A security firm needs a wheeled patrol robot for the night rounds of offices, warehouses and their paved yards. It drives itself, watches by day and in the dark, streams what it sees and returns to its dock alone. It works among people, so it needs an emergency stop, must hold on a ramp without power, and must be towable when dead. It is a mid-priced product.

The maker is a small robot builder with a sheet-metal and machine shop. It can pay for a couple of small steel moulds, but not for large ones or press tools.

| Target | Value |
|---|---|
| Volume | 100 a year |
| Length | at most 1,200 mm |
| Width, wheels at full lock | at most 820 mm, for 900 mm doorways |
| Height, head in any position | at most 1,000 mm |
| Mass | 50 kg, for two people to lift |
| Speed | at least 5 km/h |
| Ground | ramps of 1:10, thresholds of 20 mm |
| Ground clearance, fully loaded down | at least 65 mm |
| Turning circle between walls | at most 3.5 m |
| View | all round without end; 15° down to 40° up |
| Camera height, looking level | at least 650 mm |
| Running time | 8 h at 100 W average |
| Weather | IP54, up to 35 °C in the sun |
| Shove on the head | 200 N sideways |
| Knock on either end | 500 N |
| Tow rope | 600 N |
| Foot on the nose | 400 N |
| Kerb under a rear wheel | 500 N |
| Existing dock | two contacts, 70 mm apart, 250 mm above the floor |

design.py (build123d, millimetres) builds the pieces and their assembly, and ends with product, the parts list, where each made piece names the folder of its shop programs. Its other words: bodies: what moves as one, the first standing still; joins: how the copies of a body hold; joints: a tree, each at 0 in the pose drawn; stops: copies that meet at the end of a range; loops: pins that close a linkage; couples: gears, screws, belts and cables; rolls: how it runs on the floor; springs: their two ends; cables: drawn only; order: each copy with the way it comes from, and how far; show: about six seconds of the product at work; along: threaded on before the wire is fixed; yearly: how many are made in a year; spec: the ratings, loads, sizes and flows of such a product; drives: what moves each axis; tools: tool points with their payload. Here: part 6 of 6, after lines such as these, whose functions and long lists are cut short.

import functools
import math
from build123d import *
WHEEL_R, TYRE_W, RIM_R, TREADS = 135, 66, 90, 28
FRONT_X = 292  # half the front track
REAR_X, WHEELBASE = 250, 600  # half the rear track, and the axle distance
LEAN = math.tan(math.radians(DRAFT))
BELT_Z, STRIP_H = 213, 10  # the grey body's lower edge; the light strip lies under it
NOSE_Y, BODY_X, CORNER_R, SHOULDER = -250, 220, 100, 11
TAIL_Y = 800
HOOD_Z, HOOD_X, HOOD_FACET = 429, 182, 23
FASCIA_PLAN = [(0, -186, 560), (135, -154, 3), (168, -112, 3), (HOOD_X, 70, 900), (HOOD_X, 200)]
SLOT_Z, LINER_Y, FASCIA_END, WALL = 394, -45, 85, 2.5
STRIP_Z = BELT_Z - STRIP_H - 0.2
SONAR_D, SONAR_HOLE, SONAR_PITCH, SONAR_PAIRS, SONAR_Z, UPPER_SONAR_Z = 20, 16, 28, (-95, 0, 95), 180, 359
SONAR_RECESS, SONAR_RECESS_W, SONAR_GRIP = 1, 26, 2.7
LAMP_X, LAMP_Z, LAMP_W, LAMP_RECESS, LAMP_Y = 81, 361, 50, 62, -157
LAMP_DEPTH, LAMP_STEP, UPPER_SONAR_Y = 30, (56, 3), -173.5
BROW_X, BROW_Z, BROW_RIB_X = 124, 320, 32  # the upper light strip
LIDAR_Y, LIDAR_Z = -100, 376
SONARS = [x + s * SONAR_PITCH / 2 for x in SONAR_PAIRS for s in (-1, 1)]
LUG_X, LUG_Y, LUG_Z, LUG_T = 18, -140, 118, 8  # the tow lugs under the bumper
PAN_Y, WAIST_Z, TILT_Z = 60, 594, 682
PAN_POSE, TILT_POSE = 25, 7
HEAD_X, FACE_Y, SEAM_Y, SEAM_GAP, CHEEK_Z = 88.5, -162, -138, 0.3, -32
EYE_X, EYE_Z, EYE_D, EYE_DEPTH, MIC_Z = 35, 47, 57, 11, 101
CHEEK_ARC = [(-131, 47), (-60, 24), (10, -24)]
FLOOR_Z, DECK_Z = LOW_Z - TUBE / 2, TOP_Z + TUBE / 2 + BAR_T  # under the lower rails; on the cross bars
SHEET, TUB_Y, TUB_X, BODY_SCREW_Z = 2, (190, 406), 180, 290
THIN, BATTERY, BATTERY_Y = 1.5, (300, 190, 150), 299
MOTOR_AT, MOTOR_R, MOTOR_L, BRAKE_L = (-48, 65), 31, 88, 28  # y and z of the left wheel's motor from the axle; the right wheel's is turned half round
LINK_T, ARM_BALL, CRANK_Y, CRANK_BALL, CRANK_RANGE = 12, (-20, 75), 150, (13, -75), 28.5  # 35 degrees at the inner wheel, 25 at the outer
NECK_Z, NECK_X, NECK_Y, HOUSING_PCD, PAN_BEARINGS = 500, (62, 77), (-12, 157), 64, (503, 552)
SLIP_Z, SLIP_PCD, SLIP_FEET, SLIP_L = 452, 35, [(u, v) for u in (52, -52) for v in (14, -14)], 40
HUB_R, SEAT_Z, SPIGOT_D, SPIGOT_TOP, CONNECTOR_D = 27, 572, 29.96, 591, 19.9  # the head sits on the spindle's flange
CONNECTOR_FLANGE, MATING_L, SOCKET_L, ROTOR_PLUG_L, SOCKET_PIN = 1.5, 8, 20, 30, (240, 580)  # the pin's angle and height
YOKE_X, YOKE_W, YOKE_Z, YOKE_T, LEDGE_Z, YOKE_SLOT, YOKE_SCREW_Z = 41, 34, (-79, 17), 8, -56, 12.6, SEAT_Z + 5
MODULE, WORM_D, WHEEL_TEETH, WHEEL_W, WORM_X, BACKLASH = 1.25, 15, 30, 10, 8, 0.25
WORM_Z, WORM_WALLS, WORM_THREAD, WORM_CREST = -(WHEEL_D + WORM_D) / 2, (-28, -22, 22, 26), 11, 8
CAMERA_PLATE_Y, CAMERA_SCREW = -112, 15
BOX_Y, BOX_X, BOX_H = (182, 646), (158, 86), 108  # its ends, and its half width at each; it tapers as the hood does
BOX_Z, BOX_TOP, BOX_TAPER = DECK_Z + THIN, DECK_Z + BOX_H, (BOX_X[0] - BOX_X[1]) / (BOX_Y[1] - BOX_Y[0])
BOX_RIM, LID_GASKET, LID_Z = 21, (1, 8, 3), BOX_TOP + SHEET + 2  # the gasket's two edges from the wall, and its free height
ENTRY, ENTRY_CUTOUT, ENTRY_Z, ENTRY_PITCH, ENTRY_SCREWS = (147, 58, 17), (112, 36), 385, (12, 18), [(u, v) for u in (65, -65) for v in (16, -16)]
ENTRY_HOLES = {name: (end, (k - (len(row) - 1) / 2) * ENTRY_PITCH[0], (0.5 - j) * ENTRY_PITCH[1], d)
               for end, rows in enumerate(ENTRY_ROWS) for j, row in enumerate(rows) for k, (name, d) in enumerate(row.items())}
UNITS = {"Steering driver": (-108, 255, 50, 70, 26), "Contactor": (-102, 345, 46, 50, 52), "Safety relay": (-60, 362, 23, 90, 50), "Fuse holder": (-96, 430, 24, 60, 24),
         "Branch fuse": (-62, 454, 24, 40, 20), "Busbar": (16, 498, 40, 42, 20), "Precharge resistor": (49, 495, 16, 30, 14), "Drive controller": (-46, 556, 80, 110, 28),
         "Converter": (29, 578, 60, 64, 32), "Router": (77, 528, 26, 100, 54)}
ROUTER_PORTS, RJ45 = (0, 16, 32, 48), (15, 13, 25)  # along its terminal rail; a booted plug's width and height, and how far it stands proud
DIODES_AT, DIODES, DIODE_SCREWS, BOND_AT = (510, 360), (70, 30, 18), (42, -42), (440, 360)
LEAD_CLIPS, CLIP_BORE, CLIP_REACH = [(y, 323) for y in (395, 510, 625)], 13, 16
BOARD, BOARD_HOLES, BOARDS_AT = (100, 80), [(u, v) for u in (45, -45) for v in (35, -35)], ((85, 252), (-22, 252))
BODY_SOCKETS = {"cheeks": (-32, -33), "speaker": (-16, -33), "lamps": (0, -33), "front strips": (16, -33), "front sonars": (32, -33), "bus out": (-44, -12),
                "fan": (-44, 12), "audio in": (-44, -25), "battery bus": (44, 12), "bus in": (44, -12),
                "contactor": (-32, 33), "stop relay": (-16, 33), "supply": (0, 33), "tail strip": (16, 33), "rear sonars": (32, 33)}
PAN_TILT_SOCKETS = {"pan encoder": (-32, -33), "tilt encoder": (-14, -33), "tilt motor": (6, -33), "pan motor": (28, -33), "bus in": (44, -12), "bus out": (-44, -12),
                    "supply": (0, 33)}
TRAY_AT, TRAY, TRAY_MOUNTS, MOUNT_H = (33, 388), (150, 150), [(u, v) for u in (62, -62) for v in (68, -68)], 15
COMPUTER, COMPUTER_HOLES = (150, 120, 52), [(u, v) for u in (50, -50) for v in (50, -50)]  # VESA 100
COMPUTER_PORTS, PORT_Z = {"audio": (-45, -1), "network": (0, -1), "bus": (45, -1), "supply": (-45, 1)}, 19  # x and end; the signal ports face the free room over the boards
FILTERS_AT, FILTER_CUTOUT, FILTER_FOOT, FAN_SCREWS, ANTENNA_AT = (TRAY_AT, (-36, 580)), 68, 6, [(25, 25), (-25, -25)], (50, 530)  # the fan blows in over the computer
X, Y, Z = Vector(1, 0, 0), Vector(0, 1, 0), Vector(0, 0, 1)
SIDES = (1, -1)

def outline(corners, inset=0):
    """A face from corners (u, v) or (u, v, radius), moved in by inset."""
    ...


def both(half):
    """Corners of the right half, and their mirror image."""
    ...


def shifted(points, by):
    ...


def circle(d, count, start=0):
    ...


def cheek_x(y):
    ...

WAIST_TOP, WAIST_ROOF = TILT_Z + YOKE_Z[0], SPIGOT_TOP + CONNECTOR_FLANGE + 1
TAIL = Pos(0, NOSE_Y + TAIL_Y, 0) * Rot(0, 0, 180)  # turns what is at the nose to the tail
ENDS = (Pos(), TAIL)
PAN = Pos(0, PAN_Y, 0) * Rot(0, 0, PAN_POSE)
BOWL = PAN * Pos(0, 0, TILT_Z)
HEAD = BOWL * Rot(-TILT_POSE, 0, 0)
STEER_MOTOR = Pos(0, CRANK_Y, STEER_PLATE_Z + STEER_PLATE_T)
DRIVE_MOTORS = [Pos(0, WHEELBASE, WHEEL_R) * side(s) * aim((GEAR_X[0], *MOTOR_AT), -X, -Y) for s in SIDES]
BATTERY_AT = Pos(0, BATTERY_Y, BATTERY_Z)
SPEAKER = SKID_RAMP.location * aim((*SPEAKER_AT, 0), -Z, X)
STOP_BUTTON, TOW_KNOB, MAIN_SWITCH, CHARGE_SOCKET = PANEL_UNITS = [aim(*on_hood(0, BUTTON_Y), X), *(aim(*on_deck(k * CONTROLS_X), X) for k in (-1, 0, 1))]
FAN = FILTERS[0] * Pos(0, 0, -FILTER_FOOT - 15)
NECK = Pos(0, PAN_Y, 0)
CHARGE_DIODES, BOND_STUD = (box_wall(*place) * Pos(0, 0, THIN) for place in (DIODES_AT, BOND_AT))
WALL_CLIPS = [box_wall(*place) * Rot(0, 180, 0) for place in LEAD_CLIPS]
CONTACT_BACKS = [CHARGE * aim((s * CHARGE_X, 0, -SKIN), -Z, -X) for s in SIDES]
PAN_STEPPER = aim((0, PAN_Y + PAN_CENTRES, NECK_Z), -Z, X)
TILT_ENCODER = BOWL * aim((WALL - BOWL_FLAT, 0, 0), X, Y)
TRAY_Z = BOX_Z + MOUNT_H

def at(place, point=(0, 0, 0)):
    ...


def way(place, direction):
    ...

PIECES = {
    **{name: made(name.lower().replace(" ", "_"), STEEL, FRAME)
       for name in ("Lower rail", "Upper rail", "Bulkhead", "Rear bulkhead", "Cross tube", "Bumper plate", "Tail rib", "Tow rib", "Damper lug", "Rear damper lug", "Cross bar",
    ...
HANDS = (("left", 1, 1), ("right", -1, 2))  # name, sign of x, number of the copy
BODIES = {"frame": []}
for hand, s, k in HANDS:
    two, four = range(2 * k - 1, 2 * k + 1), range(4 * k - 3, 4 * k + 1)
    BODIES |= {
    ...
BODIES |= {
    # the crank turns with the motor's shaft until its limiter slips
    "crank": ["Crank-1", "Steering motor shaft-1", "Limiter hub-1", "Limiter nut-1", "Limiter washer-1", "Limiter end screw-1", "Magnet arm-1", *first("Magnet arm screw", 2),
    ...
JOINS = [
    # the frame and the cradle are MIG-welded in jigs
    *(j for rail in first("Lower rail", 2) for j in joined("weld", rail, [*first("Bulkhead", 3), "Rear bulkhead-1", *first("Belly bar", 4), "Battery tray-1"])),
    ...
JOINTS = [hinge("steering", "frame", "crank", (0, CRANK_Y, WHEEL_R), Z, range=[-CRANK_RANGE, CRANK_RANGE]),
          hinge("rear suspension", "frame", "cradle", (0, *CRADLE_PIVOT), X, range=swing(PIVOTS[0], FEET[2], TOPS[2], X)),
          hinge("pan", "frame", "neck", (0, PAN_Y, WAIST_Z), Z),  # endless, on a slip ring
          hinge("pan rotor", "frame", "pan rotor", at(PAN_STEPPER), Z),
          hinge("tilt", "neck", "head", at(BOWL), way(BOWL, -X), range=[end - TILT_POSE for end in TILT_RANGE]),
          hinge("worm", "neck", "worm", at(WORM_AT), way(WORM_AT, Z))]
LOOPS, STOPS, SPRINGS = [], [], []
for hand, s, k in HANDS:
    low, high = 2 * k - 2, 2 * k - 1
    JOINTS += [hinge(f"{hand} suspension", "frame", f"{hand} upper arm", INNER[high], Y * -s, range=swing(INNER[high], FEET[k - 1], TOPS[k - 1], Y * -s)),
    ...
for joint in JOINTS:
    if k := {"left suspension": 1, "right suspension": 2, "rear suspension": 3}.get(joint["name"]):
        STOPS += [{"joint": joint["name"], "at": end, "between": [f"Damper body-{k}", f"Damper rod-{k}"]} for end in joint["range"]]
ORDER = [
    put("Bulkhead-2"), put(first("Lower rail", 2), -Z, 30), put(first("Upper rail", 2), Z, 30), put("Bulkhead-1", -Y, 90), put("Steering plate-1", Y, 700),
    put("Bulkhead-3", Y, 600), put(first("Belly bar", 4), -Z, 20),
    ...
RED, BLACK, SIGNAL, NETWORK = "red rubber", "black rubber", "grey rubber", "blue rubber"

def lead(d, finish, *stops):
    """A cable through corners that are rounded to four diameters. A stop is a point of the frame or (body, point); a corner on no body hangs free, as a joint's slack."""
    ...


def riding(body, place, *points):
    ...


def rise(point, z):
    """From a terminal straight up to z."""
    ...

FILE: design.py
def jumper(d, finish, a, b, z):
    return lead(d, finish, *rise(a, z), *rise(b, z)[::-1])


def terminal(name, s, dx=0, dy=0):
    """A point on one of a unit's two terminal blocks."""
    x, y, w, length, h = UNITS[name]
    return x + s * w / 4 + dx, y + 12 - length / 2 + dy, BOX_Z + h + 8


def body_socket(name):
    return *shifted([BODY_SOCKETS[name]], BOARDS_AT[0])[0], DECK_Z + 11.6


def pan_tilt_socket(name):
    return *shifted([PAN_TILT_SOCKETS[name]], BOARDS_AT[1])[0], DECK_Z + 11.6


def port(name):
    """Out of one of the computer's ports: the end of its plug, and a corner before it."""
    (x, end), plug = COMPUTER_PORTS[name], 6 + RJ45[2] * (name == "network")
    return [(TRAY_AT[0] + x, TRAY_AT[1] + end * (COMPUTER[1] / 2 + out), TRAY_Z + SHEET + PORT_Z) for out in (plug, plug + 17)]


def router_port(k):
    """The end of one of the router's network plugs."""
    return Vector(terminal("Router", 1, dy=ROUTER_PORTS[k])) + Z * RJ45[2]


def diode_terminal(u):
    return at(CHARGE_DIODES, (u, DIODES[1] / 2 + 6, DIODES[2] / 2 + 1.5))


def through_clips(up, out, socket):
    """From behind the box through the clips on its wall, and down to a socket of the battery; up and out place the lead in the bundle."""
    point = lambda clip, along: at(clip, (along, CLIP_REACH + up, CLIP_BORE / 2 + 2.5 + out))
    return [point(WALL_CLIPS[-1], -64), point(WALL_CLIPS[0], 42 + 2 * up), Vector(socket) + Z * 36, socket]


def coiled(start):
    """A third of the rotor's cores, in a loose helix up the spindle."""
    low, high, r, quarters = SLIP_Z + 13, SPIGOT_TOP - SOCKET_L - ROTOR_PLUG_L, 7.5, 10
    step, through = (high - low) / quarters, []
    for k in range(quarters + 1):
        out, ends = Vector(*circle(2, 1, start + 90 * k)[0]), k in (0, quarters)
        heading = (Z.cross(out) * (r * math.pi / 2) + Z * step).normalized()
        through.append(["neck", at(PAN, out * (2 if ends else r) + Z * (low + k * step)), way(PAN, heading)])
    return {"d": 3, "finish": BLACK, "through": through}


def leaving(name, finish, point, z, *stops, via=()):
    """From a terminal up to z, by way of via out of the box through the cable's hole in an entry frame, and on."""
    end, x, up, d = ENTRY_HOLES[name]
    inside, outside = ((x, BOX_Y[end] + (2 * end - 1) * reach, ENTRY_Z + up) for reach in (-4 * d, ENTRY[2] + 4 * d))
    return lead(d, finish, *rise(point, z), *via, inside, outside, *stops)


def to_panel(place, dx, depth):
    """To the back of a unit in the hood or the deck, from a corner at that depth."""
    return [at(place, (dx, 0, z)) for z in (-depth, -45)]


def to_drive(k, point, corner):
    """To a point of one of the two drive motors, from a corner that lies so far off it."""
    return riding("cradle", DRIVE_MOTORS[k], Vector(point) + corner, point)


def to_slip_ring(angle):
    (u, v), = circle(13, 1, angle)
    return rise((u, PAN_Y + v, SLIP_Z - SLIP_L), ENTRY_Z - ENTRY_PITCH[1] / 2)[::-1]


def from_plug(angle):
    """From the head's plug up to a corner above the yoke's floor."""
    (u, v), = circle(11, 1, angle)
    return riding("neck", BOWL, *rise((u, v, WAIST_TOP + 4 - TILT_Z), YOKE_Z[0] + 18))


def sonar_links(place, xs, y, z):
    return [lead(3, BLACK, *(at(place, (x, y + out, z)) for x, out in ((a + 3, 0), (a + 3, 12), (b - 3, 12), (b - 3, 0)))) for a, b in zip(xs, xs[1:])]


SONAR_BACK, UPPER_SONAR_BACK, LAMP_BACK, TAPE_BACK = NOSE_Y + SONAR_RECESS + 20, UPPER_SONAR_Y + 20, LAMP_Y + LAMP_DEPTH + 7, (NOSE_Y + 14.5, STRIP_Z + STRIP_H / 2)
BROW_BACK = outline(both(FASCIA_PLAN), WALL + 3.7 + (BROW_Z - HOOD_Z) * LEAN).bounding_box().min.Y
CHEEK_PADS = [Edge.make_three_point_arc(*CHEEK_ARC) @ t for t in (0.24, 0.28)]
CHEEK_BACK = cheek_x(CHEEK_PADS[0].X) - WALL - 1.2
ORANGE, POWER_SOCKET, BUS_SOCKET = "orange rubber", at(BATTERY_AT, (-BATTERY[0] / 2 - 8, 48, 120)), at(BATTERY_AT, (-BATTERY[0] / 2 - 5, 11, 120))
REAR_BLOCK = UNITS["Drive controller"][3] - 24  # from the controller's front terminal blocks to its rear ones
BRAKE_LEAD, ENCODER_LEAD, BRAKE_CABLE = (18, MOTOR_R + 6, MOTOR_L + 17), (6, 19, MOTOR_L + BRAKE_L + 7), (0, MOTOR_R + 15, MOTOR_L + BRAKE_L - 2)
RELEASE_SWITCH, NETWORK_Z = (-15, MOTOR_R + 10, MOTOR_L + 16), 415
CABLES = [
    # supply
    leaving("battery plus", RED, terminal("Fuse holder", -1), 412, *through_clips(3.1, 0, Vector(POWER_SOCKET) - Y * 9)),
    leaving("battery minus", BLACK, terminal("Busbar", 1, 0, 16), 362, *through_clips(-3.1, 0, Vector(POWER_SOCKET) + Y * 9)),
    leaving("to switch", RED, terminal("Fuse holder", 1), 410, *to_panel(MAIN_SWITCH, -4.5, 70)),
    leaving("from switch", RED, terminal("Busbar", -1, 3, 21), 354, *to_panel(MAIN_SWITCH, 4.5, 70)),
    jumper(6, RED, terminal("Busbar", -1, -3, -3), terminal("Contactor", 1, dy=10), 400),
    jumper(6, RED, terminal("Contactor", -1, dy=10), terminal("Drive controller", -1, -9), 394),
    jumper(6, BLACK, terminal("Busbar", 1, 0, 4), terminal("Drive controller", -1), 374),
    jumper(5, BLACK, terminal("Drive controller", -1, 9), terminal("Branch fuse", 1), 364),
    jumper(5, BLACK, terminal("Branch fuse", -1), terminal("Steering driver", -1, -5), 374),
    jumper(4, BLACK, terminal("Steering driver", -1, 5, 3), pan_tilt_socket("supply"), 360),
    jumper(5, BLACK, terminal("Busbar", 1, 0, -3), terminal("Converter", -1), 386),
    lead(4, BLACK, *port("supply"), *rise(terminal("Converter", 1, -7), 368)[::-1]),
    jumper(4, BLACK, terminal("Converter", 1, 7), terminal("Router", -1), 390),
    jumper(5, BLACK, terminal("Converter", 1), body_socket("supply"), 392),
    jumper(6, "green rubber", at(BOND_STUD, (0, 20, 4.1)), terminal("Busbar", 1, 0, 22), 416),  # bonds the box to the negative rail
    # charging
    *(leaving(name, finish, diode_terminal(13 + 4 * s), 402 + 3 * s, (s * 30, 716, 330), *(at(CONTACT_BACKS[s > 0], (0, y, 4.1)) for y in (40, 20)))
      for name, finish, s in (("dock plus", RED, -1), ("dock minus", BLACK, 1))),
    leaving("charge socket", BLACK, diode_terminal(27), 405, *to_panel(CHARGE_SOCKET, 0, 66)),
    jumper(5, RED, diode_terminal(-27), terminal("Fuse holder", 1, dy=5), 404),
    jumper(5, BLACK, diode_terminal(-15), terminal("Busbar", 1, 3, 10), 404),
    jumper(3, RED, diode_terminal(-4), terminal("Safety relay", -1, dy=56), 412),
    # stop circuit
    leaving("stop button", RED, terminal("Safety relay", 1, dy=68), 396, (44, 677, 470), *to_panel(STOP_BUTTON, 0, 85)),
    leaving("tow switches", RED, terminal("Safety relay", -1, dy=44), 402, (-28, 684, 330), (-30, 672, 272), (None, (-44, 606, 266)), *to_drive(0, RELEASE_SWITCH, Y * 22)),
    lead(3, RED, *(stop for k in (0, 1) for stop in to_drive(k, Vector(RELEASE_SWITCH) + (-5, -6, 0), X * -16)[::2 * k - 1])),
    jumper(4, BLACK, terminal("Busbar", -1, 3, 4), terminal("Safety relay", 1, dy=56), 410),
    jumper(3, BLACK, terminal("Safety relay", 1, dy=44), terminal("Precharge resistor", -1), 382),
    jumper(3, RED, terminal("Precharge resistor", 1), terminal("Drive controller", 1, 9), 374),
    jumper(4, RED, terminal("Safety relay", -1, dy=68), terminal("Drive controller", 1, -9), 384),
    jumper(3, SIGNAL, terminal("Safety relay", -1, dy=24), (*shifted([(0, 12)], UNITS["Contactor"])[0], BOX_Z + UNITS["Contactor"][4]), 380),
    jumper(3, RED, terminal("Safety relay", 1), body_socket("stop relay"), 380),
    jumper(3, BLACK, body_socket("contactor"), (*shifted([(0, 4)], UNITS["Contactor"])[0], BOX_Z + UNITS["Contactor"][4]), 400),
    # buses, sound, antenna and fan
    lead(4, SIGNAL, *port("bus"), *rise(body_socket("bus in"), port("bus")[0][2])[::-1]),
    lead(3, SIGNAL, *port("audio"), *rise(body_socket("audio in"), port("audio")[0][2])[::-1]),
    jumper(3, SIGNAL, body_socket("bus out"), pan_tilt_socket("bus in"), 342),
    jumper(4, SIGNAL, pan_tilt_socket("bus out"), terminal("Steering driver", 1, 5), 360),
    jumper(4, SIGNAL, terminal("Steering driver", 1, 0, 3), terminal("Drive controller", 1), 406),
    leaving("battery bus", SIGNAL, body_socket("battery bus"), 380, *through_clips(0, 4.6, BUS_SOCKET)),
    lead(4, NETWORK, *port("network"), (60, 284, 398), (112, 340, 400), (104, 450, NETWORK_Z), *rise(router_port(3), NETWORK_Z)[::-1]),
    lead(3, BLACK, *rise(terminal("Router", -1, dy=76), 394), *rise((*ANTENNA_AT, LID_Z + THIN - 10), 394)[::-1]),
    lead(3, BLACK, *rise(body_socket("fan"), 408), (53, 330, 410), at(FAN, (20, -30, 7.5))),
    # drive and steering
    leaving("left motor", ORANGE, terminal("Drive controller", 1, 1, REAR_BLOCK - 3), 360, (-22, 695, 290), (None, (-10, 620, 286)), *to_drive(0, (0, MOTOR_R + 14, 45), Y * 40)),
    leaving("right motor", ORANGE, terminal("Drive controller", 1, 11, REAR_BLOCK - 3), 360, (-2, 706, 336), (None, (-14, 728, 284)), *to_drive(1, (14, MOTOR_R + 7, 45), X * 58)),
    leaving("left brake", BLACK, terminal("Drive controller", -1, -9, REAR_BLOCK), 358, (-72, 679, 330), (-76, 660, 280), (None, (-80, 580, 272)), *to_drive(0, BRAKE_LEAD, Y * 24)),
    leaving("left encoder", SIGNAL, terminal("Drive controller", -1, -3, REAR_BLOCK), 358, (-80, 686, 330), (-92, 660, 280), (None, (-100, 520, 268)),
            *to_drive(0, ENCODER_LEAD, X * 28)),
    leaving("right brake", BLACK, terminal("Drive controller", -1, 3, REAR_BLOCK), 368, (40, 676, 345), (86, 670, 324), (None, (104, 665, 264)), *to_drive(1, BRAKE_LEAD, Y * 16)),
    leaving("right encoder", SIGNAL, terminal("Drive controller", -1, 9, REAR_BLOCK), 368, (40, 690, 345), (78, 684, 320), (None, (84, 700, 260)),
            *to_drive(1, ENCODER_LEAD, X * 28)),
    *(lead(5, BLACK, *to_panel(TOW_KNOB, 4 * s, 85)[::-1], (s * 115, 716, 325), (None, (s * 128, WHEELBASE - 20 + 50 * k, 280)), *to_drive(k, BRAKE_CABLE, Z * 50))
      for k, s in enumerate((-1, 1))),
    leaving("steering motor", ORANGE, terminal("Steering driver", -1, 0, -3), 360, (-76, CRANK_Y, 335), (-80, CRANK_Y, 263), at(STEER_MOTOR, (-32, 0, 98))),
    leaving("steering encoder", SIGNAL, terminal("Steering driver", 1, -5, -3), 362, (-100, 156, 350), (-100, 176, 250), (-85, 176, 123), (-66, 84, 123), (-26, 84, 123),
            (0, 84, FLOOR_Z + 13.5), (0, CRANK_Y - 20, FLOOR_Z + 13.5)),
    # pan, tilt and head
    leaving("pan motor", ORANGE, pan_tilt_socket("pan motor"), 348, (76, 140, 400), at(PAN_STEPPER, (76, 0, -35)), at(PAN_STEPPER, (26, 0, -35))),
    leaving("pan encoder", SIGNAL, pan_tilt_socket("pan encoder"), 342, (-40, 110, 400), (-40, 17, 420), *(at(NECK, (x, -43, NECK_Z - 8)) for x in (-40, -14))),
    leaving("tilt encoder", SIGNAL, pan_tilt_socket("tilt encoder"), 342, *to_slip_ring(200)),
    leaving("tilt motor", ORANGE, pan_tilt_socket("tilt motor"), 342, *to_slip_ring(140)),
    leaving("day camera", NETWORK, router_port(1), NETWORK_Z, *to_slip_ring(80), via=[(77, 460, NETWORK_Z), (78, 340, 404)]),
    leaving("second camera", NETWORK, router_port(2), NETWORK_Z, *to_slip_ring(20), via=[(95, 470, NETWORK_Z), (88, 340, 404)]),
    leaving("cheeks", BLACK, body_socket("cheeks"), 342, *to_slip_ring(320)),
    *(coiled(start) for start in (0, 120, 240)),
    lead(4, ORANGE, *from_plug(80), *riding("neck", BOWL, (-4, 24, -61), (-22, 46, -54), (-22, 56, 18), (WORM_X, 61, 18), (WORM_X, 61, WORM_Z + 26))),
    lead(3, SIGNAL, *from_plug(150), *riding("neck", BOWL, (-14, 26, -61), (-44, 30, -52), (-60, 6, -44)), *riding("neck", TILT_ENCODER, (0, -38, 8.5), (0, -20, 8.5))),
    *(lead(4, NETWORK, *from_plug(255 + 35 * s), *riding("neck", BOWL, (s * 6 - 2, -28, -61), (s * 18, -52, -52), (s * 20, -42, -12)), (None, at(BOWL, (s * 24, -20, 60))),
           *riding("head", HEAD, (s * EYE_X, CAMERA_PLATE_Y + 28, EYE_Z + 6), (s * (EYE_X + 2), CAMERA_PLATE_Y + 6, EYE_Z))) for s in SIDES),
    lead(3, BLACK, *from_plug(0), *riding("neck", BOWL, (6.5, -26, -61), (30, -44, -56), (32, -32, -12)), (None, at(BOWL, (34, -12, 62))),
         *riding("head", HEAD, (34, -78, 62), (62, *list(CHEEK_PADS[1])[:2]), (CHEEK_BACK, *list(CHEEK_PADS[1])[:2]))),
    lead(2, BLACK, *riding("head", HEAD, *((s * CHEEK_BACK, CHEEK_PADS[0].X, CHEEK_PADS[0].Y) for s in SIDES))),
    lead(2, SIGNAL, *riding("head", HEAD, (0, FACE_Y + 8, MIC_Z), (0, -138, MIC_Z), (0, -125, 84), (0, -95, 84), (4 - EYE_X, -92, EYE_Z),
                            (4 - EYE_X, CAMERA_PLATE_Y + 6, EYE_Z))),
    # nose and tail
    leaving("lidar", NETWORK, router_port(0), NETWORK_Z, (-34, 120, 392), (-40, 20, 338), *rise((0, LIDAR_Y, LIDAR_Z - 8), 340)[::-1],
            via=[(83, 440, NETWORK_Z), (72, 335, 410)]),
    leaving("lamps", BLACK, body_socket("lamps"), 342, (112, 142, 372), (116, -30, 355), (LAMP_X + 2, -85, LAMP_Z), (LAMP_X + 2, LAMP_BACK, LAMP_Z)),
    lead(3, BLACK, *((x, LAMP_BACK + out, LAMP_Z) for x, out in ((LAMP_X - 2, 0), (LAMP_X - 2, 48), (-LAMP_X, 48), (-LAMP_X, 0)))),
    leaving("front strips", BLACK, body_socket("front strips"), 372, (106, 134, 366), (120, -30, 345), (100, -110, 324), (60, -140, BROW_Z), (5, -148, BROW_Z),
            (5, BROW_BACK, BROW_Z)),
    lead(3, BLACK, (-5, BROW_BACK, BROW_Z), (-5, -150, BROW_Z), (0, -180, TAPE_BACK[1]), (0, *TAPE_BACK)),
    leaving("front sonars", BLACK, body_socket("front sonars"), 342, (120, 150, 376), (124, -30, 338), (120, -80, 335), (116, -80, 270), (SONARS[-1] + 3, -185, SONAR_Z),
            (SONARS[-1] + 3, SONAR_BACK, SONAR_Z)),
    *(link for end in ENDS for link in sonar_links(end, SONARS, SONAR_BACK, SONAR_Z)), *sonar_links(Pos(), SONARS[2:4], UPPER_SONAR_BACK, UPPER_SONAR_Z),
    lead(3, BLACK, (SONARS[0] - 3, SONAR_BACK, SONAR_Z), (SONARS[0] - 3, -185, SONAR_Z), (-60, -135, 260), (SONARS[2] - 3, -135, UPPER_SONAR_Z),
         (SONARS[2] - 3, UPPER_SONAR_BACK, UPPER_SONAR_Z)),
    leaving("speaker", BLACK, body_socket("speaker"), 344, (-106, 136, 366), (-112, -30, 336), (-100, -80, 335), (-90, -80, 250), at(SPEAKER, (0, 0, -55)), at(SPEAKER, (0, 0, -22))),
    leaving("tail strip", BLACK, body_socket("tail strip"), 394, (20, 730, 310), at(TAIL, (0, -185, TAPE_BACK[1])), at(TAIL, (0, *TAPE_BACK))),
    leaving("rear sonars", BLACK, body_socket("rear sonars"), 388, (85, 730, 320), at(TAIL, (SONARS[0] - 3, -168, SONAR_Z)), at(TAIL, (SONARS[0] - 3, SONAR_BACK, SONAR_Z)))]

product = {
    "name": "Wheeled security patrol robot",
    "yearly": 100,
    "pieces": PIECES,
    "bodies": BODIES,
    "joins": JOINS,
    "joints": JOINTS,
    "loops": LOOPS,
    "stops": STOPS,
    "springs": SPRINGS,
    "couples": [{"follows": "pan rotor", "drive": "pan", "between": ["Motor pulley-1", "Pan pulley-1"], "belt": "Pan belt-1"},
                {"follows": "worm", "drive": "tilt", "ratio": WHEEL_TEETH, "between": ["Worm-1", "Worm wheel-1"]}],
    "drives": [*({"joint": f"{hand} rear wheel", "by": ["Transaxle-1", f"Half shaft-{k}"], "rated": 9, "peak": 22, "speed": 750, "brake": True} for hand, _, k in HANDS),
               {"joint": "steering", "by": ["Steering motor-1", "Steering motor shaft-1"], "rated": 12, "peak": 25, "speed": 60},
               {"joint": "pan", "by": ["Stepper-1", "Stepper shaft-1"], "rated": 1.2, "peak": 1.5, "speed": 60},
               {"joint": "tilt", "by": ["Stepper-2", "Stepper shaft-2"], "rated": 2.5, "peak": 4, "speed": 30}],
    "rolls": {"along": [0, -1, 0], "wheels": [[f"{hand} {end} wheel", f"Tyre-{k + j}"] for end, j in (("front", 0), ("rear", 2)) for hand, _, k in HANDS]},
    "tools": [{"on": "Camera plate-1", "at": at(HEAD, (0, FACE_Y, EYE_Z)), "payload_kg": 0}],
    "cables": CABLES,
    "order": ORDER,
    "show": [{"light": True, "move": {"roll": 500, "pan": -PAN_POSE, "tilt": -TILT_POSE}, "seconds": 1.4},
             {"move": {"steering": -CRANK_RANGE, "pan": 75, "tilt": 30}, "seconds": 1.3},
             {"move": {"steering": CRANK_RANGE, "pan": -100, "tilt": -22}, "seconds": 1.8},
             {"move": {"steering": 0, "pan": 0, "tilt": 0, "roll": 1000}, "seconds": 1.5}],
    # IP54: boards and terminals lie in the closed box, which breathes outside air through louvres and filters; the head is sealed at its seam and lenses,
    # and by a wiper on the bowl; a deck keeps the tyres' spray from the neck; battery, motors, slip ring, plugs, sensors and lamps are bought sealed
    "spec": {"grams": 50000, "size": [2 * FRONT_X + TYRE_W, TAIL_Y - NOSE_Y + 17, 828], "volts": 25.6, "watts": 100, "run_hours": 8, "ip": 54,
             # a shove on the head, a knock on each bumper, the pull of a tow rope, a foot on the nose, and a kerb under a rear wheel
             "loads": [{"on": "Head shell-1", "newtons": 200, "way": [1, 0, 0]}, {"on": "Bumper-1", "newtons": 500, "way": [0, 1, 0]},
                       {"on": "Bumper-2", "newtons": 500, "way": [0, -1, 0]},
                       {"on": "Tow rib-1", "newtons": 600, "way": [0, -1, 0], "at": [LUG_X, LUG_Y, LUG_Z]},
                       {"on": "Bumper plate-1", "newtons": 400, "way": [0, 0, -1]}, {"on": "Tyre-3", "newtons": 500, "way": [0, 0.6, 0.8]}]},
}
